**Background**
Language schools, libraries and reception desks want a small companion robot that shows a face on a touch screen, talks, gestures and rolls about on a table. Children will touch it, pull at it and lift it by the head. A maker of moulded consumer electronics will build 10,000 a year.

**Goals**
- The touch screen is at least 135 mm wide.
- The head turns at least 35° each way and nods at least 15° each way.
- Both arms rise overhead, open sideways, close forward as for a hug, and bend. They move at 150°/s or more with a 50 g prop tied to each hand.
- It rolls forward at 0.15 m/s or more, and stops before a table's edge on any heading.
- It sees, hears, notices people approaching, and feels a touch on head, cheeks, belly and hands.
- It runs for 2 hours of lessons on a 3.7 V rechargeable supply, and charges from an 18 W USB-C adapter.
- Owners change its head ornaments by hand.

**Constraints**
- At rest, with arms down: at most 365 mm high with ornaments, 340 mm wide and 190 mm deep. Mass at most 3 kg.
- A 90 N pull on a shoulder, or straight off any arm or hand cover, must not break a joint or free a part. Ornaments are exempt.
- The whole robot may be lifted by its head.
- Dry indoor use. Battery and power electronics need a fire enclosure to IEC 62368-1.
- No wire shows at a joint.
- A workshop can change the battery with a screwdriver.
- Moulds may have two side slides at most. Assembly is by hand, with screwdrivers and an arbor press.

## Design

**What the use does to it**

Three load cases set the structure. The first is a 90 N pull on a shoulder. The second is the robot hanging from its head, 2.56 kg or 25 N. The third is an arm held level with a 50 g prop at the tip of the hand. The table's edge is a fourth case, and it sets the speed as much as the motors do.

**Standing still on a table**

Two driven wheels and a caster steer on the spot. Three omni wheels would need a third drive. A two-wheel balancer falls over when its drives are cut, so it loses.

The 50 mm wheels sit on their servo horns, 126 mm apart, with the axle at y = 20. The loaded caster is at y = -44. I estimate that the centre of mass moves between y = -25 and 16 with arms, head and props in every position, so it should stay between these supports, but with only 4 mm to spare at the axle. A balance test must confirm that, or the axle must move back. A second loaded caster could lift a wheel off the table, so the rear one hangs 1.5 mm clear and only catches a push.

The battery lies flat on the base plate: three 18650 cells, 57 x 70 x 19 mm. Standing on end, its weight would sit 25 mm higher and make the robot easier to tip.

**Stopping before the edge**

Six sensors look down. The front pair leads the caster by 14.5 mm straight ahead; on the worst heading a sensor leads a wheel by 13 mm. At 0.2 m/s, a 15 ms delay uses 3 mm and I estimate 9 mm of skid, which leaves 1 mm. Going backward, 0.12 m/s takes about 8.7 mm of 9 mm of warning. A slippery table would use up either margin, and the robot could fall on a child. The controller therefore allows 0.15 m/s (2.2 + 9 x 0.75² = 7.3 mm), and only forward, with arms down and head level. Otherwise the limit is 0.08 m/s (1.2 + 6.9 x 0.67² = 4.3 mm).

**Arms that can hug**

Shoulder pitch, shoulder lift and an elbow would raise and open an arm, but the shoulder balls would stay 223 mm apart. A fourth axis swings the whole shoulder forward by 85° and brings the balls to 150 mm apart.

One servo size, 34 x 20 x 26 mm, serves all twelve joints. In the arms it is rated at 0.17 N m and stalls at 0.52. The prop needs 0.05 kg x 9.81 x 0.11 m = 0.054 N m at the lift joint. With the arm's own weight and acceleration I estimate 0.13 N m. At the elbow, both front lids lean 46.5° from level, which opens a 93° wedge for 82° of travel.

**Keeping the pull off the gears**

If the pitch servo's shaft carried the arm, a 90 N pull would bend it directly. Instead, two 6702 bearings 7.4 mm apart carry the arm's stem. The outer one sees 90 x 40.5 / 7.4 = 493 N, against a static rating of about 580 N.

The swing axis has the servo horn below and a 684 bearing above, 43 mm apart. A vertical pull puts 90 x 57 / 43 = 119 N on each. The upper pivot is a 4.1 mm moulded pin, bent to about 36 MPa, and the lower load does go through the servo's shaft, as do the 90 N themselves when the pull is downward.

Snapped covers have two square catches each. Each takes 45 N on a neck of about 1.15 x 6 mm, 1 mm off centre, which gives about 40 MPa before the notch in its corner is counted. PC-ABS yields at about 55, so the necks may have to be thicker.

**A head that is also a handle**

The pan servo stands in the torso, and the tilt servo rides on a yoke inside the head. Tilting from the torso would need a linkage up the pan axis, where the pan servo stands. A 6805 bearing carries the head. Three washer-head screws hold its outer ring, and the yoke is pressed into its inner ring. The press holds about 4 MPa x 500 mm² x 0.15 = 300 N when new, against 25 N. The pan servo floats on shoulder screws and takes only torque. Nylon creeps, and if the press worked loose, the yoke would pull on that servo's shaft. A steel ring, held to the yoke by three screws, therefore lies 0.1 mm under the bearing's inner ring and catches it within the servo's 0.25 mm of float.

The neck servos are rated at 0.3 N m. The nodded head needs 0.70 kg x 9.81 x 0.033 m = 0.23 N m, plus about 0.05 to accelerate.

The 7-inch panel is bonded behind a flat acrylic cover. The computer's 3 W spread over a 128 x 48 mm aluminium plate. With both faces cooled at 10 W/m²K, it runs about 24 K above the air in the head.

**Senses in the skin**

Copper foils inside the walls feel touches on crown, cheeks, belly and hands. Six microphones are sealed to ports in the crown, a camera looks out above the screen, and a PIR sensor sits in the chest. Silicone ears have 5.2 mm barbs in 4 mm holes, so they push in and pull off.

**Materials and tools for 10,000 a year**

Printing shells this large is too slow at this volume, so covers and frames are injection moulded. PC-ABS makes the covers, 2.8 mm thick on the body and head shells, 2.2 mm on the deck and mostly 1.8 mm on the arms. Body shells, deck and base plate are V0 grades. So is the PC of the chest diffuser, since a plain grade would leave a 15 mm hole in that wall. Glass-filled PA6 makes the torso frame, shoulder frame and both kinds of yoke. The torso frame's bearing seat is bored after moulding, and those of the yokes are turned.

Every moulding is drafted and split so that two slides at most are needed. The face cover is flat, so it is laser-cut. The tilt bracket, battery cover and neck ring are stamped steel, and the tyres are moulded over their wheels.

**Power and hidden wires**

The pack holds 3.7 V x 9.1 Ah = 33.7 Wh. Four converters make 5 V for the servos. The head's button cuts all the drives, while face and voice stay on.

Each arm has one daisy chain. Its moving leads are round, 1.5 mm across. At the pitch joint the lead winds on to the stem between the two bearings; at lift and elbow it bends inside the covers. The neck bundle climbs beside the pan axis, and stops at ±43° protect it.

**Building it and getting back in**

The base is filled first with sensors, casters, drives and battery. The torso frame, power board and shoulder frame follow. The arms are built on the bench and laid into their pods. Front shell, deck and rear shell close the body; then come neck, face, head shell and ears.

For a new battery, four screws free the rear shell and expose the plugs. Four more from below free the base, and two hold the battery's cover.

**Check against the brief**

- Size: met. About 329 mm high with ears, 308 wide, 166 deep, against 365, 340 and 190.
- Mass: met by the budget, 2.56 kg against 3.
- Screen: met, 154 mm wide against 135.
- Head travel: met, ±40° and ±20° against ±35° and ±15°.
- Arm movements: met by the joint ranges: pitch to 200°, lift 100°, swing 85°, elbow 82°. Speed with the prop: 200°/s, to be tested.
- Rolling speed: missed in most poses. It reaches 0.15 m/s forward with arms down and head level, but only 0.08 m/s otherwise; that is the price of stopping at an edge. The controller can lower the arms and level the head before it drives off forward, but the buyer has yet to say whether that will do. If not, the drop sensors must sit further out.
- Edge stop: to be tested. The margins are about 13 - 7.3 = 5.7 mm forward and 9 - 4.3 = 4.7 mm backward, and a slippery table is the weak case.
- Senses: all provided; sensitivity to be tested.
- Two hours: to be tested. It allows a mean of 16.8 W.
- Charging from 18 W: met, at 9 V 2 A.
- Ornaments: to be tested for grip.
- 90 N pull: missed with an arm stretched out sideways and the back of its hand down. Pulling that cover off then puts about 90 x 128 / 7.4 = 1,560 N on the outer pitch bearing. Both pitch bearings must be larger, since the inner one takes 1,560 - 90 = 1,470 N. Ball bearings for such loads are about 7 mm wide, so they must also stand more than 7.4 mm apart to leave the lead its room between them; the pod grows outward, within the 340 - 308 = 32 mm that the width has to spare. Other pulls are to be tested, and in doubt. Forward or backward on the shoulder it puts 90 x 0.0555 = 5 N m on the swing servo, which stalls at 0.52; its gears must give way without breaking, and a pull on a hand does the same to other joints. Every arm joint therefore needs a clutch between its gears and its position sensor, so that the controller still knows where the hands are. It must slip between 0.17 and 0.52 N m, and takes room. A slipping arm can end up on its pitch stop, 9.5 mm from the axis; with the pull 88 mm from the axis, that stop is still to be checked for 90 x 88 / 9.5 = 834 N. Straight out along the pitch axis, only the pressed and clamped bearing rings hold the arm. The outer pitch bearing has a factor of only 1.18 in hand for a pull at the ball, and the swing pivot and servo shaft are weak spots too. The pull on the hand's cover puts 90 x 144 / 43 = 301 N on each, about 91 MPa in the pivot's pin, so the pivot must be stronger, with a larger bearing than the 684, whose static rating is about 225 N, and a lower bearing must spare the shaft. Both must also bear the longer lever of the wider pod. The model below has none of these changes yet, and all of them hold up its release.
- Lifting by the head: to be tested, for creep of the pressed seat and for the tilt gears, which take the turning load when the grip is off their axis. If they can't, the tilt drive needs a clutch as well. If the press creeps loose, the ring under the bearing holds the robot.
- Tilt drive: to be tested. It needs an estimated 0.28 of 0.3 N m, a margin too thin for an estimate. The head must be weighed; if it needs more, its weight must move toward the tilt axis, or the servo must be stronger.
- Fire enclosure: missed. The base plate has openings for wheels, casters and sensors, and V0 walls must part battery and power board from those openings and from the speaker's slots, the PIR sensor's hole and the gaps at shoulders and neck, which only parts of other grades cover. The main board's converters stand in a head whose shell and cheeks are plain PC-ABS and whose neck slot is open, so they need a V0 enclosure too, unless their feed is held to 15 W. Where these walls can stand among wheels, pods and leads is still to be worked out. The model doesn't have them yet, and they hold up its release too.
- Hidden wires, battery change, slides and hand assembly: met, with all leads inside the covers, ten screws to the battery, two slides at most, and assembly by screws, snaps, glue, presses, plugs and cable ties; the computer comes soldered to its board.
- Dry indoor use: met, as it calls for no seals.

design.py (build123d, millimetres) builds the pieces and their assembly, and ends with product, the parts list, where each made piece names the folder of its shop programs. Its other words: bodies: what moves as one, the first standing still; joins: how the copies of a body hold; joints: a tree, each at 0 in the pose drawn; stops: copies that meet at the end of a range; rolls: how it runs on the floor; cables: drawn only; order: each copy with the way it comes from, and how far; show: about six seconds of the product at work; along: threaded on before the wire is fixed; yearly: how many are made in a year; spec: the ratings, loads, sizes and flows of such a product; drives: what moves each axis; tools: tool points with their payload. Part 1 of 4:

FILE: design.py
"""Air: a screen-faced desktop robot with twelve bus servos. It faces -y; its left arm lies toward +x."""

import math
from functools import cache
from itertools import accumulate

from build123d import *


# ---- Moulding and fastening
WALL, THIN, RIB, PLATE, STOUT = 2.8, 1.8, 1.5, 2.5, 3  # large shells, arm covers, ribs, frames, the frames that carry the robot
SEAM, PLAY, DRAFT = 0.3, 0.1, 0.6
SMALL_BOSS, SMALL_PILOT, SMALL_HOLE, SMALL_WELL = 4.4, 1.7, 2.4, 4.8  # for ST2.2 thread-forming screws
LARGE_BOSS, LARGE_PILOT, LARGE_HOLE, LARGE_WELL = 6, 2.3, 3.2, 6.4  # for ST2.9 thread-forming screws
STIFF = 1.1  # pilots are this much wider in glass-filled nylon
M2_HOLE = 2.2
HOOK, BARB, HOOK_HEAD = 1.2, 0.7, 2  # snap arms: thickness, catch, lead-in
HOOK_W = 6
PRESS, PIN_PRESS = 0.08, 0.1  # interference of the turned bearing seats, and of the hollow moulded pivot
FOAM, FOAM_GAP, FOAM_STRIP = 2, 1.4, (50, 8)  # foam is drawn as thick as it is sold, and squeezed by 30%
BOARD, SMALL_BOARD, SHEET = 1.6, 1.2, 1.52

# ---- Bus servo, 34 x 20 x 26: origin on the horn's face, z along the output, tail toward +x
SERVO_NOSE, SERVO_TAIL, SERVO_HALF, SERVO_FRONT, SERVO_BACK = 9.5, 24.5, 10, 3, 26
SERVO_HOLES = [(x, y) for x in (-7.5, 22.5) for y in (-8, 8)]  # M2, in both faces
SERVO_SOCKET, SERVO_PLUG = 4.5, (7.6, 3.8)  # two bus sockets in the tail, this far from its middle; their plugs pass every cable way
HORN_D, HORN_T, HORN_R = 14, 5, 4
HORN_HOLES = [(HORN_R, 0), (-HORN_R, 0), (0, HORN_R), (0, -HORN_R)]  # M2
FORK = (SERVO_FRONT + SERVO_BACK) / 2  # half the gap of a fork that straddles a servo
CASE = FORK - SERVO_FRONT  # half the case between its two faces
BUSH_D, BUSH_L = 8, 7
BUSH_SEAT, BUSH_STEP = 5, 0.6  # its outer end steps down to the screw's head, and the gate's stub lies on that step
BEARINGS = {"6805": (25, 37, 7), "6702": (15, 21, 4), "684": (4, 9, 4)}  # bore, outside, width
SEAT_LEAD = 0.5  # the lead-in of a turned seat
ARM_LEAD, LEAD_GRIP = 1.5, 1.4  # the round lead that crosses an arm's joints, and the slots that it is pressed into
TIE, TIE_HEAD = (2.5, 1), (4.4, 3.4, 4)  # a miniature cable tie: strap and head
OVERRUN = 3  # pan and pitch meet their stops so many degrees beyond the controller's range

# ---- Body. Rows: height, half width, front, back, fullness behind and in front
BODY_ROWS = [(3.2, 83.3, 64.4, 73.3, 2.1, 2.6), (7, 90.5, 71, 80.5, 2.1, 2.6), (13, 94.5, 73.5, 85, 2.1, 2.6), (21, 96.7, 75, 89, 2.1, 2.6),
             (32, 97.5, 75, 91, 2.1, 2.6), (50, 96.3, 72.3, 89.5, 2.1, 2.5), (70, 93, 67.5, 84, 2.1, 2.45), (90, 87.5, 61.3, 77, 2.1, 2.4),
             (110, 80.5, 53.7, 69.5, 2.1, 2.3), (130, 73, 45.5, 62.5, 2.1, 2.2), (150, 64.5, 37, 55.5, 2.1, 2.2)]
SKIRT_Z, SKIRT_OPENING = BODY_ROWS[0][0], (81, 62, 71)
SHELL_SCREWS = [(84, -22, 27), (76, -16, 76)]  # x, end of the front boss, z
TAB_R, TAB_Z = 10.7, 118  # the deck's chest tab
PIR_D, PIR_AT = 11, (0, -28, 1.5)  # in the shoulder frame
BELLY_SLOT_X, BELLY_SLOT_Z, SLOT_W, SLOT_L = 58, 25.5, 1.6, 4.6
SHELL_RIBS = {-1: (28, (15, 56)), 1: (55, (40, 92))}  # front and rear: x of the upright ribs, z of the seam ribs
RIB_DEPTH, RIB_NOSE = 5, 3.5  # a seam rib reaches into the other shell
BELLY_MARK = [(-4.4, 63), (-2.2, 64.3), (0, 64.5), (2.2, 64.3), (4.4, 63)]
CHEST_LIGHT_D, CHEST_LIGHT_Z, CHEST_BOARD_Y = 15, 88.5, -51
LIGHT_LED = 15.5  # from a light board's screws to its lamp
CHEST_SCREWS = [(x, CHEST_LIGHT_Z - LIGHT_LED) for x in (8, -8)]
SPEAKER, SPEAKER_Y, SPEAKER_Z, SPEAKER_LUG = (60, 16, 28), 67, 84, 35
GASKET, GASKET_WINDOW, GASKET_CORNER = (57, 27), (49, 20), 1.5

# ---- Base and frames
BASE_Z = 3
WHEEL_D, WHEEL_W, TYRE_T, WHEEL_X, WHEEL_Y = 50, 8, 3, 59, 20  # in every pose the weight stays between the axle and the front caster
CASTERS = [(0, -44, 0), (0, 59, 1.5)]  # the rear one only stops a push: it stays clear until the axle sinks 0.9, and the tyres flatten by 0.25, so both wheels always bear
CASTER_BALL, CASTER_D, CASTER_LUG, CASTER_Z = 12, 16, 12, 12.5
# Going forward, on any heading a drop sensor passes a table's edge 13 mm before a tyre or the front caster does; backward, 9 mm.
# The controller allows 0.15 m/s only forward, with the arms down and the head level: 15 ms of delay and a skid at a friction of 0.8 take 2.2 + 5 mm.
# Backward and in every other pose it allows 0.08 m/s: 1.2 + 3.1 mm, with arms and payload ahead and the head nodded.
DROP_SENSORS, DROP_LUG, DROP_Z = [(13, -58.5), (73, WHEEL_Y), (26, 62.5)], 8, 11.5
BATTERY, BATTERY_Y = (57, 70, 19), 7.5  # three 18650 cells side by side
COVER_LENGTH, COVER_SPAN, COVER_LUG, COVER_CORNER, COVER_SIDE = 90, 78, 14, 2, (58, 12)  # the battery's steel cover
FRAME_POSTS, FRAME_BOSS = [(52, -28), (52, 38)], 12  # once its leads are unplugged, four screws from below free the base, with battery and wheels
FLANGE_Z = WHEEL_D / 2 + SERVO_HALF
FLANGE = [(16, -68), (58, -42), (88, -30), (88, -19.5), (56.5, -19.5), (56.5, 58), (18, 84)]
FLANGE_SLOT, FLANGE_SLOT_Y = (56, 10), 40.2  # passes the battery's XT30, 10.2 x 5.2, and the other plugs from the base
LOWER_TOWER, UPPER_TOWER = (42, -31, 34), (22.5, -26, 30)  # half width, front, back
POWER_BOARD = [(73, 43), (73, 54), (64, 63.5), (53, 63.5), (51, 70.5), (36, 79), (14, 85.5)]
POWER_BOARD_Z, POWER_HOLES, POWER_REST = 44, [(38, 46.5), (15, 80.5)], (54.5, 49)  # the rest bears the push on an arm's plug

# ---- Shoulders. The frame leans forward; its x-y plane is the pods' seam
SHOULDER = Pos(0, -20, 121) * Rot(8, 0, 0)
SWING_X, HUB_Y, BALL_X = 56, 14, 55.5  # swing axis from the middle; pitch axis and ball centre from the swing axis
POD_R, POD_TOP, POD_FLOOR, POD_FOOT = 25.4, 12.6, 17, 28
POD_OUTLINE = [(26.5, 14), (26, 24), (22, 29.5), (10, 30), (-4, 29.5), (-14.5, 26.3), (-21, 17), (-24.7, 6.6), (-25, -4.4), (-20.8, -14.6), (-12, -22.4), (-0.5, -25.4), (11, -22.7), (19.5, -15), (24.2, -5), (26.1, 5)]
POD_TOP_DRAW = [1, 1.2, 2, 1.2, 1.2, 1.2, 2, 3.2, 3.4, 3.4, 3.6, 4, 4, 3.4, 2.2, 1.2]  # how far each point draws in at the top
POD_FLOOR_DRAW = [3.5, 3.5, 3.5, 3.5, 3.5, 3.5, 5, 6.4, 6.5, 6.5, 6.5, 6.5, 6.2, 5.2, 4.2, 3.6]
POD_FLOOR_EASE = [2.4, 2.4, 2.4, 2.4, 2.4, 2.2, 1.5, 1, 1, 1, 1, 1, 1.1, 1.4, 1.8, 2.3]
POD_PIN = POD_TOP + 0.6  # the shoulder of the upper pivot
PITCH_HORN_X = 13
PITCH_BEARINGS = (PITCH_HORN_X, 20.4)  # two 6702 carry the arm, and the servo only turns it. 90 N at the ball put 490 N on the outer one, which is rated 580
POD_SCREWS, POD_CLAMPS = [(9.5, -14.6), (-17.2, 3)], [(14.3, 0.6), (18.7, 25.6)]  # the second pair draws the bearings' seats shut
SEAT_PINCH, CLAMP_GAP = 0.06, 0.2  # the seats are this much smaller than the rings, and the clamps' bosses end this much short
POD_JOINT, POD_SPIGOT = 5, 1.4  # the bottom's bosses end at this height, and reach so far into the top's tubes
STAY_SCREW, STAY_W = (-18.8, -4), 6.4  # the pitch servo's tail is screwed to the pod by a stay
COIL_GRIP, COIL_GRIP_TURN, COIL_LANE = (15, 19.4), 140, 4.8  # where and at what angle the inner saddle grips the arm's lead, and its lane under the servo
PITCH_LUG, PITCH_LUG_R = 17, (8.6, 10.4)  # the stem's stop lug: half its angle, and the radii between which it meets the pod's tooth
SCOOP, SCOOP_BLEND = [(-11, 55.6, 0, 23.2), (-50, 51.5, -4.6, 26.2)], 4  # depth, centre x, centre z, radius
POCKET_FLOOR, POCKET_BACK = 103.3, 13
SHOULDER_PLATE = -POD_FOOT - SERVO_FRONT  # underside
SHOULDER_SCREWS, DECK_POSTS = [(34, 2), (34, 30)], [(28.5, 17), (28.5, 42)]
DECK_Z, DECK_H, DECK_WALL = 13.2, 10.2, 2.2
DECK_RIM = [(0, -24.3), (20, -23), (38, -20.8), (55, -22.3), (67, -18.8), (75.5, -10.5), (80.3, 0), (82, 12), (79.5, 24), (71, 33), (65.5, 43), (56, 58), (41, 69.5), (22, 76.5), (0, 79)]
DECK_CROWN = [(0, 2), (12, 2.5), (24, 3.5), (34, 5), (40, 7), (43, 10.5), (44, 15), (43.5, 20), (41, 26), (38, 33), (38, 42), (37, 53), (29, 63), (16, 69), (0, 71)]
WELL_R, WELL_Y, WELL_FLOOR = 35.3, 31.7, 6.5

# ---- Arms, drawn as the left one hanging: x outward, y back, z up; the upper arm from the ball's centre, the forearm from the elbow's
BALL_R, BAND_R, BAND_HALF = 25.5, 24.3, FORK - SEAM
STRAP_R, STRAP_OUT, STRAP_HALF, STRAP_END = 26, 28.5, 7, 15.5
STRAP_WIDE = 21.3
HUB_D, HUB_BORE = 21, 12.4
ELBOW_X, ELBOW_Z, ARM_SEAM = 4, -57, 6
CHEEK_R, DRUM_R, DRUM_END_R, DRUM_BORE = 19.8, 21.5, 20, 18.2
ELBOW_GAP, ELBOW_DRAFT = 46.5, 1  # both front lids lean this far from level, which lets the elbow close
SLEEVE_ROWS = [(-80, -19.5, 27, 25.6), (-57, -20.5, 28.3, 25.8), (-40, -19.5, 28, 25.1), (-25, -16.8, 27.5, 23.7), (-14, -13.5, 27, 22.3), (-2, -10, 26.5, 20.6)]  # z, inner side, outer side, half depth
SLEEVE_MOUTH, SLEEVE_SLANT, SLEEVE_LIP, ARM_N = -18, 25, 15.5, 2.55  # the mouth has a lip that reaches in to this far from the middle
ARM_SLOT_Z, BAND_SLOT, BAND_FOOT_R = -11, 3, 25.1
ARM_SCREWS, ARM_LUG = [(-9.5, -30), (9.5, -30)], 14.6
LIFT_LUG, LIFT_LUG_Z = 2, (-25.3, -18)  # the arm hangs on the lift servo's tail by two lugs and four screws
TIE_BAR, TIE_Z = (13, 14.5), -21.6  # each lug ends in an eye; the lead from the shoulder is tied to the front one
LEAD_WINDOW_Z, CHEEK_PEG = -29.8, 3.4  # the elbow's lead passes the frame's plate; the inner cover's peg is pressed into it on the elbow's axis
HAND_ROWS = [(-53.4, 3, 3.5), (-52.9, 7, 8), (-51.4, 11.7, 13.3), (-48, 16.6, 18.9), (-43, 20.2, 22.9), (-36, 22.6, 25.5), (-26, 23.9, 26.8), (-14, 24.4, 26.5), (2, 24.5, 25.8)]  # z, half width, half depth
LENS_AT, LENS_LEAN, LENS_SIZE = (-21, 0, -40), 33, (9.2, 18)
LENS_TABS = {1: 3.6, -1: 7.8}  # toward the tip and toward the elbow: how deep the tab's back lies
HAND_HOOK_Z, HAND_HOOK_X, HAND_NOTCH = -31, 8, HOOK_W + 3 * SEAM
HAND_KEY, HAND_FINS, FIN = (2, 15.6, -19.5), [(-26.2, 6), (-36.4, 9)], 1.2  # the drum's keys (thickness, reach, top), and the fins of each hand half that straddle them (z, half width)
KEY_GRIP = (12.9, -22.3)  # the elbow's lead is pressed into the key here
LIGHT_BOARD = (22, 22.5)

# ---- Neck, from the pan axis at the floor
NECK_Y, TILT_Z = 8, 185
PAN_HORN_Z, PAN_BEARING_Z, YOKE_Z, YOKE_R = 122, 129.5, 140, 29
PAN_CLAMPS = [(21 * math.cos(math.radians(a)), 21 * math.sin(math.radians(a))) for a in (24, 156, 270)]  # three washer heads hold the bearing's outer ring down
PAN_RING_Z, PAN_RING_D = PAN_BEARING_Z - PLAY, (15.6, 28)  # a steel ring under the bearing holds the robot by its head if the pressed seat creeps loose
PAN_RING_SCREWS = [(10.4 * math.cos(math.radians(a)), 10.4 * math.sin(math.radians(a))) for a in (30, 150, 270)]
PAN_SHOULDER, PAN_FLOAT = 3, 0.25  # the pan servo hangs on its horn and floats on four shoulder screws, so its shaft takes only torque
PAN_TOOTH, PAN_LUG, PAN_STOP_R = 9, 12, (25.6, 28.6)  # half the angle of the frame's tooth, the angle of the yoke's two lugs, and their radii
PAN_ROOF = PAN_HORN_Z - SERVO_FRONT + PAN_FLOAT
COLLAR_R, COLLAR_Z, COLLAR_WEB_Z, COLLAR_SCREW = 34, (140.5, 160.3), 149, 23
VISOR_HALF, VISOR_FRONT, VISOR_BACK = 37.2, 45.5, 39.5
VISOR_RIM = [(-50, 0), (-16, 0), (-9, -7), (9, -7), (27, 11), (50, 11)]  # y, z from the tilt axis: it closes the head's slot over the whole nod, and dips for the horn's screws
NECK_CABLE = 23

# ---- Head, from the middle of the face: x across, y into the head, z up the face. Rows: depth, half width, top, bottom
FACE = Pos(0, -34.2, 242.3) * Rot(-12.3, 0, 0)
HEAD_ROWS = [(0, 104.5, 70.5, 70.8), (2, 107.3, 73, 73.4), (6, 110.5, 75.8, 76), (13, 113.5, 78.2, 78.3), (20, 114.5, 79, 79.3), (30, 114.2, 78.5, 79.1), (42, 112.6, 76, 78.2),
             (56, 108.5, 71.5, 75.5), (70, 100.5, 65, 70), (84, 86, 55, 61.5), (96, 65, 41, 47), (104, 39, 24.5, 28), (107, 12, 7.5, 8.5)]
HEAD_N, HEAD_SEAM, HEAD_FLAT = (2.6, 2.8), 20, 160
FACE_COVER, FACE_COVER_T = (102.5, 68, 67.5), 1.5
SCREEN, ACTIVE_AREA, SCREEN_Z, SCREEN_BACK = (165, 100), (154.2, 85.9), -2, 8.5  # a standard 7-inch 1024 x 600 panel, 5.6 thick with its touch glass
SCREEN_FOAM = [(35, 38), (35, -15)]
CAMERA_D, CAMERA_Z, CAMERA = 7, 58, 8.5
LAMP_X, LAMP_D = 8, 1.5  # the charging light and the camera light
BAR_X, BAR_W, BAR_L, BAR_SCREW = 86.6, 3, 45, (88.5, 28)
CHEEK_X, CHEEK_Y, CHEEK_SLOT_Y, CHEEK_SCREW, CHEEK_LUG_Y = 93, 4.3, 11, (87, 41), 12
CHEEK_PINS, CHEEK_PIN_D, CHEEK_PIN_Y = [(87.5, 18), (87.5, -18)], 4, 69  # two pins of the head shell hold a cheek's rear edge
NECK_SLOT, NECK_SLOT_FRONT, NECK_SLOT_BACK = 38, 13, -45
CARRIER_SCREWS = [(60, 54), (60, -58)]
HEAD_POSTS, HEAD_POST_Y = [(70, 32), (70, -32)], 50
HEAD_RIB_X = 56
BRACKET_Y, BRACKET_R, BRACKET_TOP, BRACKET_SLOPE, BRACKET_SCREWS = 17, 9, -7, 45, [(7.5, -11), (7.5, -28)]  # its sides run up the whole web, as gussets
CARRIER_FOOT, CARRIER_RIB = -38.5, 5.5  # the neck cover passes under the carrier
CARD_X, CARD_Z, CARD_TAB = 17, 67.9, (8, 76.8)  # the microSD socket stands on a tab under the crown: a card latches 1 below the skin, and springs out 3 above it
MAIN_BOARD = [(-54, -2), (54, -2), (54, 60), (CARD_X + CARD_TAB[0], 62), (CARD_X + CARD_TAB[0], CARD_TAB[1]), (CARD_X - CARD_TAB[0], CARD_TAB[1]), (CARD_X - CARD_TAB[0], 64), (-18, 64), (-24, 60), (-54, 60)]
MAIN_BOARD_Y, MAIN_HOLES = 21, [(50, 2), (50, 55)]
COMPUTER, COMPUTER_Z, THERMAL_PAD, PAD_GAP = (40, 2.8, 40), 30, 2, 1.6
SPREADER, SPREADER_CORNER, SPREADER_SCREW = (128, 48), 4, 59
BUTTON_W, BUTTON_Y, BUTTON_EYES = 12, 27, [(-33, 66), (-27, 66)]
SWITCH_TIP, BUTTON_GAP, BUTTON_RELIEF = 64.3, 0.3, 0.5  # the switch clicks after 0.2, give or take 0.35; the plunger is relieved over the board's edge, and has 0.8
ANTENNA_X, ANTENNA_Y = (38, 48), (56, 84)  # it is stuck inside the crown, 29 mm from the heat spreader and 49 from the screen
SCREEN_FLEX = (-43, -27)  # where it passes the carrier; behind the main board it is folded once, toward its socket
FOIL = 0.2  # touch electrodes and antenna
MICROPHONES, MIC_PORT = [-30, -18, -6, 6, 18, 30], 1.2  # each is sealed to its own port in the crown
MIC_SEAT = Plane((0, 33, 73.7), x_dir=(-1, 0, 0), z_dir=(0, -math.sin(math.radians(8)), -math.cos(math.radians(8))))  # the flat under the crown, z into the head
MIC_GASKET, MIC_GASKET_HOLE, MIC_BOARD = (68, 8, 1), 2.5, (11.5, 1)  # the board reaches so far back, and is so thick
EAR_ROWS = [(50, 26, 85, 12.5), (66, 29.5, 84.5, 11), (76, 33.5, 82.5, 9.6), (86, 41, 79, 7.4), (93, 49.5, 74.5, 5), (96.6, 56.5, 70.5, 3), (98, 62, 66.5, 1)]  # z, inner edge, outer edge, half thickness
EAR_Y, EAR_DIMPLE = 45, 0.7
EAR_PEGS, EAR_SOCKET, EAR_BARB = [(40, 66), (75, 55)], 4, 5.2  # the ears come loose in the box: the owner pushes them in, and pulls them off to change them

# ---- Pose and ranges, in degrees from the rest pose
SPLAY = 10
PAN = 3
POSE = {"left": dict(swing=-4, pitch=-37, lift=15.5, elbow=81), "right": dict(swing=-1, pitch=134, lift=-8.5, elbow=4)}
RANGES = dict(pan=(-40, 40), tilt=(-20, 20), swing=(-5, 85), pitch=(-70, 200), lift=(-SPLAY, 100), elbow=(0, 82))  # the controller keeps the hands off body and head; only a raised arm takes a lift under -3

NECK = Pos(0, NECK_Y, 0) * Rot(0, 0, PAN)
HEAD = NECK * Pos(0, -NECK_Y, 0) * FACE
TILT_AT = (FACE.inverse() * Pos(0, NECK_Y, TILT_Z)).position  # the tilt axis as the head sees it
CARRIER_BACK = SCREEN_BACK + PLATE
SPREADER_Y = MAIN_BOARD_Y + BOARD + COMPUTER[1] + PAD_GAP
BATTERY_TOP = BASE_Z + STOUT + BATTERY[2]
COVER_Z = BATTERY_TOP + FOAM_GAP
LENS = Plane(LENS_AT, x_dir=(math.sin(math.radians(LENS_LEAN)), 0, -math.cos(math.radians(LENS_LEAN))), z_dir=(math.cos(math.radians(LENS_LEAN)), 0, math.sin(math.radians(LENS_LEAN))))  # z into the hand
FAR = 400


# ================================================================ Features that mouldings share
def both(points):
    """The points and their mirror images across x = 0."""
    return [(side * p[0], *p[1:]) for p in points for side in (1, -1)]


def around(half):
    """A closed outline from its half on the +x side."""
    return [*half, *((-x, y) for x, y in reversed(half) if x)]


def span(middle, half):
    return (middle - half, middle + half)


def block(x=(-FAR, FAR), y=(-FAR, FAR), z=(-FAR, FAR)):
    return Solid.make_box(*(abs(b - a) for a, b in (x, y, z)), Plane((min(x), min(y), min(z))))


def rod(d, start, end):
    way = Vector(end) - Vector(start)
    return Solid.make_cylinder(d / 2, way.length, Plane(start, z_dir=way))


def post(d, root, tip, draft=DRAFT):
    """A drafted boss or core pin, d across at its tip."""
    way = Vector(tip) - Vector(root)
    return Solid.make_cone(d / 2 + way.length * math.tan(math.radians(draft)), d / 2, way.length, Plane(root, z_dir=way))


def pilot(d, mouth, floor):
    """The drafted hole for a thread-forming screw, d across at half its depth."""
    return post(d - (Vector(floor) - Vector(mouth)).length * math.tan(math.radians(0.9)), mouth, floor, 0.9)


def lead_in(d, mouth, inward, size=0.5):
    """The chamfer at the mouth of a seat."""
    return Solid.make_cone(d / 2 + size, d / 2 - size, 2 * size, Plane(mouth, z_dir=inward))


def turned_seat(bore, plane, length):
    """A spigot that is pressed into a bore; it runs along the plane's z from its lead-in to its shoulder. A bearing's is turned after moulding."""
    r = (bore + PRESS) / 2
    return Solid.make_cone(r - SEAT_LEAD / 2, r, SEAT_LEAD, plane).fuse(Solid.make_cylinder(r, length - SEAT_LEAD, plane.offset(SEAT_LEAD)))


def hull(root, tip):
    """The solid with flat faces between two outlines of as many corners."""
    sides = [(root[k - 1], root[k], tip[k], tip[k - 1]) for k in range(len(root))]
    return Solid(Shell([Face(Wire.make_polygon(corners)) for corners in (root, tip, *sides)])).fix()


def rib(x, y, z, way, draft=DRAFT):
    """A drafted rib or pocket that grows along way ("+z", "-x", ...), with the given sizes at its tip."""
    k, spans = "xyz".index(way[1]), [sorted(s) for s in (x, y, z)]
    root, tip = spans[k] if way[0] == "+" else spans[k][::-1]
    (a0, a1), (b0, b1) = (s for i, s in enumerate(spans) if i != k)

    def outline(level, more):
        return [(*p[:k], level, *p[k:]) for p in ((a0 - more, b0 - more), (a1 + more, b0 - more), (a1 + more, b1 + more), (a0 - more, b1 + more))]

    return hull(outline(root, abs(tip - root) * math.tan(math.radians(draft))), outline(tip, 0))


def slot(length, width, plane, depth):
    """A round-ended slot, long along the plane's x."""
    half = (length - width) / 2
    edges = [Edge.make_line((-half, -width / 2), (half, -width / 2)), Edge.make_three_point_arc((half, -width / 2), (length / 2, 0), (half, width / 2)),
             Edge.make_line((half, width / 2), (-half, width / 2)), Edge.make_three_point_arc((-half, width / 2), (-length / 2, 0), (-half, -width / 2))]
    return Solid.extrude(plane * Face(Wire(edges)), plane.z_dir * depth)


def tooth(plane, radii, angles, length, draft=DRAFT):
    """A stop that grows along the plane's z, between two radii and two angles from its x."""
    (inner, outer), (start, end) = radii, (math.radians(a) for a in angles)
    corners = [(r * math.cos(a), r * math.sin(a)) for r, a in ((inner, start), (outer, start), (outer, (start + end) / 2), (outer, end), (inner, end))]
    foot = plane * Face(Wire.make_polygon(corners))
    return Solid.extrude_taper(foot, plane.z_dir * length, draft) if draft else Solid.extrude(foot, plane.z_dir * length)


def catches(plane, face, half, notch):
    """The room behind the catches of two snap arms that face each other."""
    return plane * block(span(0, face + PLAY / 2), span(0, half), (-notch - PLAY, 0))


def hook(plane, grip, length, notch):
    """A snap arm that stands along the plane's z and catches, at z = 0, an edge that lies at x = grip; notch is the thickness that it takes."""
    side, lean = math.copysign(1, grip), math.tan(math.radians(DRAFT))
    face, half = abs(grip), HOOK_W / 2

    def outline(z, inner, outer):
        more = (HOOK_HEAD - z) * lean
        return [plane.from_local_coords((side * x, y, z)) for x, y in ((inner - more, -half - more), (outer + more, -half - more), (outer + more, half + more), (inner - more, half + more))]

    arm = hull(outline(-length, face - BARB, face + HOOK), outline(HOOK_HEAD, face - BARB, face + HOOK))
    lead = [(face - 2 * BARB, 0), (face + BARB, HOOK_HEAD + 1), (face - 2 * BARB, HOOK_HEAD + 1)]
    ramp = hull(*([plane.from_local_coords((side * x, y, z)) for x, z in lead] for y in (-HOOK_W, HOOK_W)))
    return arm.cut(ramp, catches(plane, face, HOOK_W, notch))


def united(shapes):
    first, *rest = shapes
    return first.fuse(*rest) if rest else first


def clipped(features, skin):
    """Bosses and ribs, ended inside the wall."""
    return [solid for feature in features for solid in (feature & skin).solids()]


def mirrored(shape, about=Plane.YZ):
    return shape.mirror(about)


# ================================================================ Sculpted skins
def faired(rows, count):
    """Rows at even steps, on curves that pass through the given ones and never overshoot them."""
    steps = [math.hypot(b[0] - a[0], max(abs(v - u) for u, v in zip(a[1:5], b[1:5]))) for a, b in zip(rows, rows[1:])]
    rates = [[(v - u) / h for u, v in zip(a, b)] for a, b, h in zip(rows, rows[1:], steps)]
    slopes = [rates[0], *([2 * p * q / (p + q) if p * q > 0 else 0 for p, q in zip(a, b)] for a, b in zip(rates, rates[1:])), rates[-1]]
    out = []
    for i in range(count):
        s, k = i * sum(steps) / (count - 1), 0
        while k < len(steps) - 1 and s > steps[k]:
            s, k = s - steps[k], k + 1
        t, h = s / steps[k], steps[k]
        out.append([(1 + 2 * t) * (1 - t) ** 2 * a + t * (1 - t) ** 2 * h * p + t * t * (3 - 2 * t) * b + t * t * (t - 1) * h * q for a, b, p, q in zip(rows[k], rows[k + 1], slopes[k], slopes[k + 1])])
    return out


def hollowed(rows, wall, first, last):
    """The rows of the room behind a wall of even thickness, from first to last."""
    fine = faired(rows, 1500)
    places = [first, *(r[0] for r in faired(rows, 40) if first + 0.2 < r[0] < last - 0.2), last]
    out = []
    for x in places:
        near = [(r, math.sqrt(wall**2 - (r[0] - x) ** 2)) for r in fine if abs(r[0] - x) < wall]
        nearest = min(fine, key=lambda r: abs(r[0] - x))
        out.append([x, *(max(r[i] + d for r, d in near) if i % 2 else min(r[i] - d for r, d in near) for i in range(1, 5)), *nearest[5:]])
    return out


def oval(x, y0, y1, z0, z1, n_above, n_below, mid=0.0, lean=0.0, side=0):
    """A full oval across X at x, widest at mid; n is 2 for an ellipse. Both halves lean in from mid by lean, the draft. side keeps one half."""
    y, half, edges = (y0 + y1) / 2, (y1 - y0) / 2, []
    for high, power in ((z1 - mid, n_above), (z0 - mid, n_below)):
        inward = lean * abs(high)
        turns = [k * math.pi / 240 for k in range(241)]
        rise = [abs(math.sin(t)) ** (2 / power) if 0 < k < 240 else 0 for k, t in enumerate(turns)]
        fine = [Vector(x, y + (half - inward * r) * math.copysign(abs(math.cos(t)) ** (2 / power), math.cos(t)), mid + high * r) for t, r in zip(turns, rise)]
        run = [0, *accumulate((b - a).length for a, b in zip(fine, fine[1:]))]
        points = [fine[0]]
        for k in range(1, 12):
            s = run[-1] * k / 12
            i = next(i for i, r in enumerate(run) if r > s) - 1
            points.append(fine[i] + (fine[i + 1] - fine[i]) * ((s - run[i]) / (run[i + 1] - run[i])))
        ways = [Vector(0, -inward, way * high).normalized() * (run[-1] / 12) for way in (1, -1)]
        edges.append(Edge.make_spline([*points, fine[-1]], ways, parameters=list(range(13)), scale=False))
    return Wire([edges[side < 0], Edge.make_line((x, y0, mid), (x, y1, mid))] if side else edges)


def sculpted(rows, plane, count, **how):
    return Solid.make_loft([plane * oval(*row, **how) for row in faired(rows, count)])


def drawn_in(outline, amounts):
    """A closed, counter-clockwise outline with each point moved inward."""
    points = [Vector(*p) for p in outline]
    return [p + Vector(0, 0, 1).cross(points[(k + 1) % len(points)] - points[k - 1]).normalized() * amount for k, (p, amount) in enumerate(zip(points, amounts))]


def stacked(levels):
    return Solid.make_loft([Wire([Edge.make_spline([(p.X, p.Y, z) for p in points], periodic=True, parameters=list(range(len(points) + 1)))]) for z, points in levels])


UPRIGHT = Plane((0, 0, 0), x_dir=(0, 0, 1), z_dir=(0, 1, 0))  # rows run up z; ovals are split at y = 0
INTO_HEAD = Plane((0, 0, 0), x_dir=(0, 1, 0), z_dir=(0, 0, 1))
DOWN_ARM = Plane((0, 0, 0), x_dir=(0, 0, 1), z_dir=(1, 0, 0))  # ovals are split at the arm's seam
LEAN = math.tan(math.radians(1.5))


@cache
def body_skin(wall=0.0, side=0):
    rows = [(z, -half, half, -front, back, *n) for z, half, front, back, *n in BODY_ROWS]
    rows = hollowed(rows, wall, SKIRT_Z + 0.8 * wall, rows[-1][0]) if wall else rows
    return sculpted(rows, UPRIGHT, 26, lean=LEAN, side=side, mid=side * (-1 if wall else SEAM / 2))


def skirt_opening(less=0.0):
    half, front, back = (size - less for size in SKIRT_OPENING)
    return Face(UPRIGHT * oval(0, -half, half, -front, back, *BODY_ROWS[0][4:], lean=LEAN))


def under_skirt(side):
    """The skirt's edge rises from the seam by its draft."""
    return Pos(0, 0, SKIRT_Z + PLAY / 2) * Rot(side * 0.7, 0, 0) * block(z=(-20, 0))


def head_flat(wall=0.0):
    return FACE.inverse() * block(z=(0, HEAD_FLAT + wall))


@cache
def head_skin(wall=0.0):
    rows = [(y, -half, half, -bottom, top, *HEAD_N) for y, half, top, bottom in HEAD_ROWS]
    rows = hollowed(rows, wall, FACE_COVER_T + wall, rows[-1][0] - wall) if wall else rows
    return sculpted(rows, INTO_HEAD, 30).cut(head_flat(wall))


def face_outline(more=0.0):
    half, top, bottom = (size + more for size in FACE_COVER)
    return Face(INTO_HEAD * oval(0, -half, half, -bottom, top, *HEAD_N))


def cheek_zone(more=0.0):
    """What the left cheek panel takes of the head."""
    x, y = CHEEK_X - more, CHEEK_Y - more
    edges = [Edge.make_line((x + 30, y + 3.5), (x + 3, y)), Edge.make_three_point_arc((x + 3, y), (x + 0.8, y + 0.7), (x, y + 3))]
    corners = [(x, y + 3), (x - (2 if more > 0 else 0), 130), (x + 30, 130), (x + 30, y + 3.5)]
    outline = Wire([*edges, *(Edge.make_line(a, b) for a, b in zip(corners, corners[1:]))])
    return Solid.extrude(Pos(0, 0, -100) * Face(outline), (0, 0, 200))


@cache
def ear_skin():
    rows = [(z, x0, x1, -half, half, 2.2, 2.2) for z, x0, x1, half in EAR_ROWS]
    return Pos(0, EAR_Y, 0) * sculpted(rows, UPRIGHT, 16)


@cache
def deck_skin(wall=0.0):
    rim = around(DECK_RIM)
    rim, crown = drawn_in(rim, [1.1 * wall] * len(rim)), drawn_in(around(DECK_CROWN), [0.5 * wall] * len(rim))
    foot, height = DECK_Z - 0.4 * wall, DECK_H - 0.6 * wall
    turns = [math.radians(a) for a in (14, 26, 38, 49, 59, 68, 76, 83, 88)]
    rise = [(math.sin(t) - math.sin(turns[0])) / (math.sin(turns[-1]) - math.sin(turns[0])) for t in turns]
    draw = [(math.cos(turns[0]) - math.cos(t)) / (math.cos(turns[0]) - math.cos(turns[-1])) for t in turns]
    return stacked([(foot + height * r, [p + (q - p) * d for p, q in zip(rim, crown)]) for r, d in zip(rise, draw)])


@cache
def pod_skin(way, wall=0.0):
    """The pod's upper (way = 1) or lower half. Toward the chest it is a ball about the swing axis."""
    depth, draws, eases = (POD_TOP, POD_TOP_DRAW, [1.5] * len(POD_OUTLINE)) if way > 0 else (POD_FLOOR, POD_FLOOR_DRAW, POD_FLOOR_EASE)
    start, end, levels = -1 if wall else SEAM / 2, depth - wall, []
    for k in range(9):
        z = start + (end - start) * math.sin(k * math.pi / 20) / math.sin(0.4 * math.pi)
        share = (1 - math.sqrt(1 - (max(z, 0) / POD_R) ** 2)) / (1 - math.sqrt(1 - (depth / POD_R) ** 2))
        amounts = [LEAN * z + (draw - LEAN * depth) * share**ease + wall * math.hypot(1, draw * share * 2 / depth) for draw, ease in zip(draws, eases)]
        levels.append((way * z, drawn_in(POD_OUTLINE, amounts)))
    return stacked(levels)


def scoop(side, wall=0.0):
    """The funnel in front of a shoulder pod; with a wall, the room that this wall takes."""
    (y0, x0, z0, r0), (y1, x1, z1, r1) = SCOOP
    rings = [Wire.make_circle(r + wall, Plane((side * x, y, z), x_dir=(0, 0, 1), z_dir=(0, 1, 0))) for y, x, z, r in ((y0 + (0 if wall else 0.2), x0, z0, r0), (y1, x1, z1, r1))]
    return SHOULDER * Solid.make_loft(rings, ruled=True)


@cache
def sleeve_skin(wall=0.0, side=0):
    rows = [(z, -half, half, inner, outer, ARM_N, ARM_N) for z, inner, outer, half in SLEEVE_ROWS]
    rows = hollowed(rows, wall, rows[0][0], rows[-1][0]) if wall else rows
    return sculpted(rows, DOWN_ARM, 9, lean=LEAN, side=side, mid=ARM_SEAM + side * (-1 if wall else SEAM / 2))


def elbow_cut(side, wall=0.0):
    """What is taken from the end of an upper arm cover: all below the front lid and the elbow's level, less the round cheek."""
    tip, root = ELBOW_X + side * 30, ELBOW_X - side * 5
    slope, more = math.tan(math.radians(ELBOW_GAP)), 35 * math.tan(math.radians(ELBOW_DRAFT))

    def outline(x, up):
        return [(x, y, ELBOW_Z + z + up) for y, z in ((-40, 40 * slope + 1.45 * wall), (0, 1.45 * wall), (0, -40), (-40, -40))]

    lid = hull(outline(root, 0), outline(tip, more))
    back = hull(*([(x, y, ELBOW_Z + z + up) for y, z in ((-1, SEAM), (40, SEAM), (40, -39), (-1, -39))] for x, up in ((root, 0), (tip, more))))
    cut = lid.fuse(back, block((root, tip), (0, CHEEK_R), (ELBOW_Z - 30, ELBOW_Z + wall))) if wall else lid.fuse(back)
    return cut.cut(post(2 * (CHEEK_R - wall) - more, (root - side, 0, ELBOW_Z), (tip + side, 0, ELBOW_Z), ELBOW_DRAFT))


def crowned(half, middle_r, end_r):
    """A barrel about x."""
    crown = Edge.make_three_point_arc((-half, 0, end_r), (0, 0, middle_r), (half, 0, end_r))
    corners = [(half, 0, end_r), (half, 0, 0), (-half, 0, 0), (-half, 0, end_r)]
    return Solid.revolve(Face(Wire([crown, *(Edge.make_line(a, b) for a, b in zip(corners, corners[1:]))])), 360, Axis.X)


def barrel(more=0.0):
    """The elbow drum's outside."""
    return crowned(BAND_HALF + more, DRUM_R + more, DRUM_END_R + more)


def ball(r, axis=(0, 1, 0), seam=(0, 0, 1)):
    return Solid.make_sphere(r, Plane((0, 0, 0), x_dir=seam, z_dir=axis))


@cache
def hand_skin(wall=0.0, side=0):
    rows = [(z, -half, half, -depth, depth, ARM_N, ARM_N) for z, half, depth in HAND_ROWS]
    rows = hollowed(rows, wall, rows[0][0] + wall, rows[-1][0] + wall / 2) if wall else rows
    return sculpted(rows, UPRIGHT, 20, lean=LEAN, side=side, mid=side * (-1 if wall else SEAM / 2))


def hand_lid(wall=0.0):
    """What lies above the hand's slanted front lid."""
    return Rot(ELBOW_GAP, 0, 0) * block(z=(-wall, FAR))


def lens_outline(more, deep=12):
    """The oval of the hand lens, drafted along its axis."""
    planes = {z: Plane(LENS.offset(z).origin, x_dir=(0, 1, 0), z_dir=LENS.z_dir) for z in (-5, deep)}
    return Solid.make_loft([Wire([Edge.make_ellipse(*(size + more + (z - THIN) * LEAN for size in LENS_SIZE[::-1]), plane)]) for z, plane in planes.items()], ruled=True)


# ================================================================ Body shells and deck
def above_deck():
    return SHOULDER * block(z=(DECK_Z - SEAM, FAR))


def chest_tab(more=0.0):
    """The U of the deck's tab, which widens a little upward."""
    r, lean = TAB_R + more, math.radians(1)
    x, z = r * math.cos(lean), TAB_Z - r * math.sin(lean)
    corners = [(x, -30, z), (x + 25 * lean, -30, z + 25), (-x - 25 * lean, -30, z + 25), (-x, -30, z)]
    edges = [Edge.make_three_point_arc(corners[-1], (0, -30, TAB_Z - r), corners[0]), *(Edge.make_line(a, b) for a, b in zip(corners, corners[1:]))]
    return Solid.extrude(Face(Wire(edges)), (0, -40, 0))


def chest_patch(wall=0.0):
    """The middle of the chest, behind the deck's tab."""
    x, sections = TAB_R + 3, []
    for z, half, front, back, n_behind, n in (row for row in faired(BODY_ROWS, 20) if row[0] > TAB_Z - 2 * TAB_R):
        middle, edge = (1.09 * wall - front * share for share in (1, (1 - (x / half) ** n) ** (1 / n)))
        corners = [(x, edge, z), (x, 0, z), (-x, 0, z), (-x, edge, z)]
        sections.append(Wire([Edge.make_three_point_arc(corners[-1], (0, middle, z), corners[0]), *(Edge.make_line(a, b) for a, b in zip(corners, corners[1:]))]))
    return Solid.make_loft(sections)


def belly_marks():
    """The five strokes that mark the belly's touch zone."""
    return [slot(SLOT_L - 0.6, 1, Plane((x, -65, z), x_dir=(0, 0, 1), z_dir=(0, -1, 0)), 8).cut(body_skin(0.5, -1)) for x, z in BELLY_MARK]


def shell_ribs(side):
    """The upright ribs of the front (side = -1) or rear shell, and the seam ribs, whose noses line the two shells up."""
    (rib_x, heights), toward = SHELL_RIBS[side], "+y" if side < 0 else "-y"
    upright = [rib(span(x, 0.6), (side * 35, side * 90), (12, 95 if side < 0 else 125), toward) for x in (rib_x, -rib_x)]
    seam = [rib((way * 68, way * 110), (-side * RIB_NOSE, side * 75), span(z, 0.55), toward) for z in heights for way in (1, -1)]
    other_shell = block(y=(side * 1, -side * 10)).cut(body_skin(WALL + 2 * PLAY))
    return [piece.cut(body_skin(WALL + RIB_DEPTH), other_shell) for piece in clipped(upright + seam, body_skin(WALL / 2))]


def flange_ribs(y0, y1):
    """The two ribs between which a shell takes the torso frame's tongue."""
    way = "+y" if y0 < 0 else "-y"
    return [rib(span(0, 12), (y0, y1), span(z, RIB / 2), way) for z in (FLANGE_Z - RIB / 2 - 2 * PLAY, FLANGE_Z + STOUT + RIB / 2 + 2 * PLAY)]


def pocket_side(side):
    """The opening beside a pod, through which it swings out."""
    floor = Pos(0, 0, POCKET_FLOOR) * Rot(3.5, 0, 0) * rib((side * 60, side * 110), (-70, 6), (0, 50), "+y", 1)
    return [floor, SHOULDER * block((side * 38, side * 70), (SCOOP[0][0] - 0.5, 25), (-12, 20)), SHOULDER * Pos(side * SWING_X, 0, 0) * ball(POD_R + 0.6)]

def make_front_shell():
    with BuildPart() as room:
        add(body_skin(WALL, -1))
        add([scoop(side, THIN) for side in (1, -1)], mode=Mode.SUBTRACT)
    with BuildPart() as shell:
        add(body_skin(0, -1))
        add([scoop(side) for side in (1, -1)], mode=Mode.SUBTRACT)
        fillet([edge for edge in shell.edges() if (edge @ 0.5).Y < -50 and (edge @ 0.5).Z > 80 and 20 < abs((edge @ 0.5).X)], SCOOP_BLEND)
        add(room.part, mode=Mode.SUBTRACT)
        add([piece.cut(scoop(1, THIN / 2), scoop(-1, THIN / 2)) for piece in shell_ribs(-1)])
        bosses = [post(LARGE_BOSS, (x, -60, z), (x, y, z)) for x, y, z in both(SHELL_SCREWS)]
        webs = [rib((x + math.copysign(2, x), math.copysign(100, x)), (-60, y - 1), span(z, RIB / 2 - 0.1), "+y") for x, y, z in both(SHELL_SCREWS)]
        light_bosses = [post(SMALL_BOSS, (x, -70, z), (x, CHEST_BOARD_Y, z)) for x, z in CHEST_SCREWS]
        add(clipped([*bosses, *webs, *light_bosses, *flange_ribs(-80, -64)], body_skin(WALL / 2)))
        add([post(LARGE_PILOT - 0.3, (x, y, z), (x, y - 17, z)) for x, y, z in both(SHELL_SCREWS)], mode=Mode.SUBTRACT)
        add([pilot(SMALL_PILOT, (x, CHEST_BOARD_Y, z), (x, CHEST_BOARD_Y - 10, z)) for x, z in CHEST_SCREWS], mode=Mode.SUBTRACT)
        add([*pocket_side(1), *pocket_side(-1), above_deck(), chest_tab(SEAM), under_skirt(-1)], mode=Mode.SUBTRACT)
        extrude(skirt_opening(), amount=SKIRT_Z + 3, dir=(0, 0, 1), mode=Mode.SUBTRACT)
        add(rod(CHEST_LIGHT_D + 3 * PLAY, (0, -50, CHEST_LIGHT_Z), (0, -70, CHEST_LIGHT_Z)), mode=Mode.SUBTRACT)
        add([slot(SLOT_L, SLOT_W, Plane((x, -58, BELLY_SLOT_Z), x_dir=(0, 0, 1), z_dir=(0, -1, 0)), 15) for x in (BELLY_SLOT_X, -BELLY_SLOT_X)], mode=Mode.SUBTRACT)
        add(belly_marks(), mode=Mode.SUBTRACT)
    return shell.part


def shell_wells():
    """Where the heads of the four shell screws lie; the lower pair also clamps the torso frame."""
    return [(x, y + WALL + (PLATE if z < FLANGE_Z else 0), z) for x, y, z in both(SHELL_SCREWS)]


def pocket_back(side):
    return rib((side * 60, side * 110), (-2, POCKET_BACK), (POCKET_FLOOR + 0.3, 150), "+y", 1)


def make_rear_shell():
    duct = (span(0, SPEAKER[0] / 2 - 4), span(SPEAKER_Z, SPEAKER[2] / 2 - 3))
    with BuildPart() as shell:
        add(body_skin(0, 1))
        add(body_skin(WALL, 1), mode=Mode.SUBTRACT)
        add(shell_ribs(1))
        tubes = [post(LARGE_WELL + 2 * RIB, (x, 70, z), (x, y - WALL, z)) for x, y, z in shell_wells()]
        speaker_bosses = [post(LARGE_BOSS, (x, 85, SPEAKER_Z), (x, SPEAKER_Y - 10, SPEAKER_Z)) for x in (SPEAKER_LUG, -SPEAKER_LUG)]
        baffle = rib(span(0, duct[0][1] + RIB), (SPEAKER_Y, 85), (duct[1][0] - RIB, duct[1][1] + RIB), "-y").cut(rib((duct[0][0] + 0.5, duct[0][1] - 0.5), (SPEAKER_Y - 1, 86), (duct[1][0] + 0.5, duct[1][1] - 0.5), "+y"))
        add(clipped([*tubes, *speaker_bosses, baffle, *flange_ribs(95, 79)], body_skin(WALL / 2)))
        add([post(LARGE_WELL, (x, 75, z), (x, y, z)) for x, y, z in shell_wells()], mode=Mode.SUBTRACT)
        add([rod(LARGE_HOLE, (x, y + 1, z), (x, y - 4, z)) for x, y, z in shell_wells()], mode=Mode.SUBTRACT)
        add([post(LARGE_PILOT - 0.2, (x, SPEAKER_Y - 10, SPEAKER_Z), (x, SPEAKER_Y - 1, SPEAKER_Z)) for x in (SPEAKER_LUG, -SPEAKER_LUG)], mode=Mode.SUBTRACT)
        add([pocket_back(1), pocket_back(-1), above_deck(), under_skirt(1)], mode=Mode.SUBTRACT)
        extrude(skirt_opening(), amount=SKIRT_Z + 3, dir=(0, 0, 1), mode=Mode.SUBTRACT)
        add([slot(16, 2, Plane((5 * k, 68, SPEAKER_Z), x_dir=(0, 0, 1), z_dir=(0, 1, 0)), 20) for k in range(-4, 5)], mode=Mode.SUBTRACT)
        add(slot(13, 7.5, Plane((0, 84, POWER_BOARD_Z + BOARD + 1.6), x_dir=(1, 0, 0), z_dir=(0, 1, 0)), 10), mode=Mode.SUBTRACT)  # takes a USB-C plug's 12.35 x 6.5 overmould
    return shell.part


PIR_SCREW = (0, PIR_AT[1] + 16.5, PIR_AT[2] + SMALL_BOARD / 2)


def pir_window():
    """The hole and the shallow dish round the PIR dome."""
    x, y, z = PIR_AT
    dish = Solid.make_cone(10.5, PIR_D / 2 - 1.5, 2.6, Plane((x, y - 2.4, z + 1.3), z_dir=(0, math.cos(math.radians(30)), -math.sin(math.radians(30)))))
    return [post(PIR_D + 0.3, (x, y - 10, z), (x, y + 8, z)), dish]


def well_opening():
    """The hole in the floor of the deck's neck well, for the pan bearing's seat, the neck cables and the pan stop."""
    y = WELL_Y - 2.2
    return [rod(52, (0, y, 0), (0, y, 12)), slot(46, 16, Plane((0, y + 19.5, 0)), 12), slot(16, 12, Plane((0, y - 24.6, 0)), 12)]


def make_deck():
    bore, outside, width = BEARINGS["684"]
    with BuildPart() as deck:
        add(deck_skin())
        add(deck_skin(DECK_WALL), mode=Mode.SUBTRACT)
        tab = (chest_patch() & chest_tab()).cut(chest_patch(WALL))
        add((SHOULDER.inverse() * tab) & deck_skin(DECK_WALL / 2).fuse(block(z=(-FAR, DECK_Z + 0.4))))
        sockets = [post(outside + 3, (x, 0, 30), (x, 0, DECK_Z + 0.6)) for x in (SWING_X, -SWING_X)]
        add(clipped([post(SMALL_BOSS, (0, PIR_SCREW[1], 30), PIR_SCREW)], deck_skin(DECK_WALL / 2).fuse(block(z=(-5, DECK_Z)))))
        add(clipped(sockets, Pos(0, 0, -1) * deck_skin(0.2) & block(z=(DECK_Z, FAR))))
        add(post(2 * WELL_R + 3.6, (0, WELL_Y, DECK_Z + DECK_H - 1.6), (0, WELL_Y, WELL_FLOOR)))
        add(post(2 * WELL_R - 0.3, (0, WELL_Y, 30), (0, WELL_Y, WELL_FLOOR + DECK_WALL)), mode=Mode.SUBTRACT)
        add(well_opening(), mode=Mode.SUBTRACT)
        add([rod(LARGE_HOLE, (x, y, 0), (x, y, 12)) for x, y in both(DECK_POSTS)], mode=Mode.SUBTRACT)
        add([rod(d, (x, 0, DECK_Z), (x, 0, POD_PIN + depth)) for x in (SWING_X, -SWING_X) for d, depth in ((outside + PLAY / 2, width), (outside - 1.6, width + 1))], mode=Mode.SUBTRACT)
        add([lead_in(outside, (x, 0, DECK_Z + 0.6), (0, 0, 1)) for x in (SWING_X, -SWING_X)], mode=Mode.SUBTRACT)
        add(pilot(SMALL_PILOT, PIR_SCREW, Vector(PIR_SCREW) + (0, 0, 9)), mode=Mode.SUBTRACT)
        add(pir_window(), mode=Mode.SUBTRACT)
    return deck.part


# ================================================================ Head
def neck_slot():
    front = slot(2 * NECK_SLOT + 0.2, 20, Plane((0, NECK_SLOT_FRONT + 10, -100)), 40)
    return [front, rib(span(0, NECK_SLOT), (HEAD_SEAM - 1, 115), (-100, NECK_SLOT_BACK), "+y")]


def bar_slots(more, y0, y1):
    return [slot(BAR_L + more, BAR_W + more, Plane((x, y0, 0), x_dir=(0, 0, 1), z_dir=(0, 1, 0)), y1 - y0) for x in (BAR_X, -BAR_X)]


def make_face_cover():
    with BuildPart() as cover:
        extrude(face_outline(), amount=FACE_COVER_T, dir=(0, 1, 0))
    return cover.part


def surround_bosses():
    return [*((x, SCREEN_BACK, z) for x, z in both([*CARRIER_SCREWS, BAR_SCREW, (BAR_SCREW[0], -BAR_SCREW[1])])), *((x, CHEEK_LUG_Y, z) for x, z in both([CHEEK_SCREW, (CHEEK_SCREW[0], -CHEEK_SCREW[1])]))]


def screen_opening(more=0.0):
    return rib(span(0, SCREEN[0] / 2 + 2 * PLAY + more), (FACE_COVER_T, SCREEN_BACK), span(SCREEN_Z, SCREEN[1] / 2 + 2 * PLAY + more), "-y")


def make_face_surround():
    floor = FACE_COVER_T + WALL
    with BuildPart() as surround:
        add(head_skin() & block(y=(-1, HEAD_SEAM - SEAM / 2)))
        add(head_skin(WALL), mode=Mode.SUBTRACT)
        add([cheek_zone(SEAM), mirrored(cheek_zone(SEAM)), neck_slot()[0]], mode=Mode.SUBTRACT)
        extrude(face_outline(2 * PLAY), amount=FACE_COVER_T, dir=(0, 1, 0), mode=Mode.SUBTRACT)
        add([post(SMALL_BOSS, (x, floor - 0.5, z), (x, y, z)) for x, y, z in surround_bosses()])
        add(block(span(0, CAMERA / 2 + RIB), (floor - 0.5, floor + 2.5), span(CAMERA_Z, CAMERA / 2 + RIB)))
        add(block(span(0, CAMERA / 2 + PLAY), (floor, floor + 3), span(CAMERA_Z, CAMERA / 2 + PLAY)), mode=Mode.SUBTRACT)
        add([pilot(SMALL_PILOT, (x, y, z), (x, y - (6.1 if y == SCREEN_BACK else 7), z)) for x, y, z in surround_bosses()], mode=Mode.SUBTRACT)
        with BuildSketch(Plane.XZ):
            with Locations((0, CAMERA_Z)):
                Circle(CAMERA_D / 2)
            with Locations(*both([(LAMP_X, CAMERA_Z)])):
                Circle(LAMP_D / 2)
        extrude(amount=-floor, mode=Mode.SUBTRACT)
        add([*bar_slots(2 * PLAY, 0, floor), screen_opening()], mode=Mode.SUBTRACT)
    return surround.part


def crown_holes():
    """Ear sockets, card slot and microphone ports."""
    sockets = [rod(EAR_SOCKET, (x, EAR_Y, z - 5), (x, EAR_Y, 90)) for x, z in both(EAR_PEGS)]
    card = slot(14, 2.4, Plane((CARD_X, MAIN_BOARD_Y + BOARD + 1, CARD_TAB[1] - 1)), 10)  # passes a microSD card, 11 x 1, and a fingernail
    return [*sockets, card, *(rod(MIC_PORT, MIC_SEAT.origin + (x, 0, -1), MIC_SEAT.origin + (x, 0, 10)) for x in MICROPHONES)]


def card_pocket():
    """It takes the card socket's mouth up to the slot."""
    return rib(span(CARD_X, CARD_TAB[0] + SEAM), (HEAD_SEAM - 1, MAIN_BOARD_Y + BOARD + 2.6), (70, CARD_TAB[1] + 2 * PLAY), "+y")


def mic_seat():
    """The flat for the microphones' gasket; it runs out into the crown behind."""
    half, front = MIC_GASKET[0] / 2, -MIC_GASKET[1] / 2
    return hull(*([MIC_SEAT.from_local_coords((x, y, z)) for x, y in around([(half, front), (half + 0.5, 25)])] for z in (0, -6)))


def between_cheeks(less=0.0):
    return rib(span(0, CHEEK_X - 1 - less), (HEAD_SEAM + SEAM / 2, HEAD_SEAM + 88), span(0, 100), "+y", 0.55)


def button_notch():
    return rib(span(0, BUTTON_W / 2 + SEAM), (HEAD_SEAM - 1, BUTTON_Y + SEAM), (70, 90), "+y", 1)


def make_head_shell():
    wells = [(x, HEAD_POST_Y + WALL, z) for x, z in both(HEAD_POSTS)]
    with BuildPart() as shell:
        add(head_skin() & between_cheeks())
        add(head_skin(WALL), mode=Mode.SUBTRACT)
        add(clipped([post(LARGE_WELL + 2 * RIB, (x, 105, z), (x, HEAD_POST_Y, z)) for x, y, z in wells], head_skin(WALL / 2)))
        for x, z in both(CHEEK_PINS):
            add(post(CHEEK_PIN_D, (x, 90, z), (x, CHEEK_PIN_Y - 0.5, z)) & head_skin(WALL / 2))
            add(Solid.make_cone(CHEEK_PIN_D / 2, CHEEK_PIN_D / 2 - 1, 2, Plane((x, CHEEK_PIN_Y - 0.5, z), z_dir=(0, -1, 0))))
        ribs = [rib(span(x, 0.6), (HEAD_SEAM - RIB_NOSE, 100), (way * 40, way * 90), "-y") for x in (HEAD_RIB_X, -HEAD_RIB_X) for way in (1, -1)]
        surround = block(y=(0, HEAD_SEAM + 1)).cut(head_skin(WALL + 2 * PLAY))
        mouth = rib(span(0, 70), (10, 45), span(0, 67.6), "+y", 1)
        add([piece.cut(head_skin(WALL + RIB_DEPTH), surround, mouth) for piece in clipped(ribs, head_skin(WALL / 2))])
        add([post(LARGE_WELL, (x, 110, z), (x, y, z)) for x, y, z in wells], mode=Mode.SUBTRACT)
        add([rod(LARGE_HOLE, (x, y + 1, z), (x, y - 4, z)) for x, y, z in wells], mode=Mode.SUBTRACT)
        add(mic_seat() & head_skin(WALL / 2))
        add([neck_slot()[1], button_notch(), card_pocket()], mode=Mode.SUBTRACT)
        add([slot(44, 2, Plane((0, 95, 5 * k), x_dir=(1, 0, 0), z_dir=(0, 1, 0)), 20) for k in range(5)], mode=Mode.SUBTRACT)
        add(crown_holes(), mode=Mode.SUBTRACT)
    return shell.part


def cheek_holes():
    return [rod(SMALL_HOLE, (CHEEK_SCREW[0], CHEEK_LUG_Y - 1, z), (CHEEK_SCREW[0], CHEEK_LUG_Y + 4, z)) for z in (CHEEK_SCREW[1], -CHEEK_SCREW[1])]


def cheek_eyes():
    return [rod(CHEEK_PIN_D + 2 * PLAY, (x, CHEEK_PIN_Y - 1, z), (x, CHEEK_PIN_Y + 3, z)) for x, z in CHEEK_PINS]


@cache
def make_cheek_left():
    with BuildPart() as cheek:
        add(head_skin() & cheek_zone())
        add(head_skin(WALL), mode=Mode.SUBTRACT)
        lugs = [rib((CHEEK_SCREW[0] - 4, 110), (CHEEK_LUG_Y + 0.05, CHEEK_LUG_Y + 2.05), span(z, 4), "-x") for z in (CHEEK_SCREW[1], -CHEEK_SCREW[1])]
        lugs += [rib((x - 4, 110), (CHEEK_PIN_Y, CHEEK_PIN_Y + 1.6), span(z, 4), "-x") for x, z in CHEEK_PINS]
        add(clipped(lugs, head_skin(WALL / 2)))
        add([*cheek_holes(), *cheek_eyes(), slot(SLOT_L, SLOT_W, Plane((105, CHEEK_SLOT_Y, 0), x_dir=(0, 1, 0), z_dir=(1, 0, 0)), 15)], mode=Mode.SUBTRACT)
    return cheek.part


def make_cheek_right():
    with BuildPart() as cheek:
        add(mirrored(make_cheek_left()))
    return cheek.part


def ear_hollow():
    rings = [Wire([Edge.make_ellipse((x1 - x0) / 2, half, Plane(((x0 + x1) / 2, EAR_Y, z)))]) for z, x0, x1, half in ((55, 44, 71.5, 8), (87, 54, 69, 2.5))]
    return Solid.make_loft(rings, ruled=True)


def ear_dimple():
    with BuildPart() as dimple:  # the shallow inner ear
        with BuildSketch(Plane.XZ.offset(-EAR_Y)) as outline:
            Polygon((31, 67), (77, 56), (69.5, 97), align=None)
            fillet(outline.vertices().sort_by(Axis.Y)[-1], 9)
        extrude(amount=20)
        add(Pos(0, EAR_DIMPLE, 0) * ear_skin(), mode=Mode.SUBTRACT)
    return dimple.part


@cache
def make_ear_left():
    with BuildPart() as ear:
        add(ear_skin())
        add([ear_dimple(), ear_hollow()], mode=Mode.SUBTRACT)
        add(Pos(0, 0, PLAY) * head_skin(), mode=Mode.SUBTRACT)
        for x, z in EAR_PEGS:  # a peg's shank is free in its socket; its barb is squeezed through, and catches behind the wall all round
            add([rod(EAR_SOCKET - PLAY, (x, EAR_Y, z + 2), (x, EAR_Y, z + 11.5)), Solid.make_cone(EAR_SOCKET / 2 - 0.6, EAR_BARB / 2, 2.5, Plane((x, EAR_Y, z)))])
            add(rod(EAR_BARB, (x, EAR_Y, z + 2.5), (x, EAR_Y, z + 9)) & head_skin(WALL + PLAY))
    return ear.part


def make_ear_right():
    with BuildPart() as ear:
        add(mirrored(make_ear_left()))
    return ear.part


# ================================================================ Neck
def neck_opening(z0, z1):
    """The way for the yoke's pocket and the neck cables through the collar's web and the neck cover."""
    return [block(span(0, 17), span(0, 14), (z0, z1)), block(span(0, 7), (0, NECK_CABLE + 5), (z0, z1))]
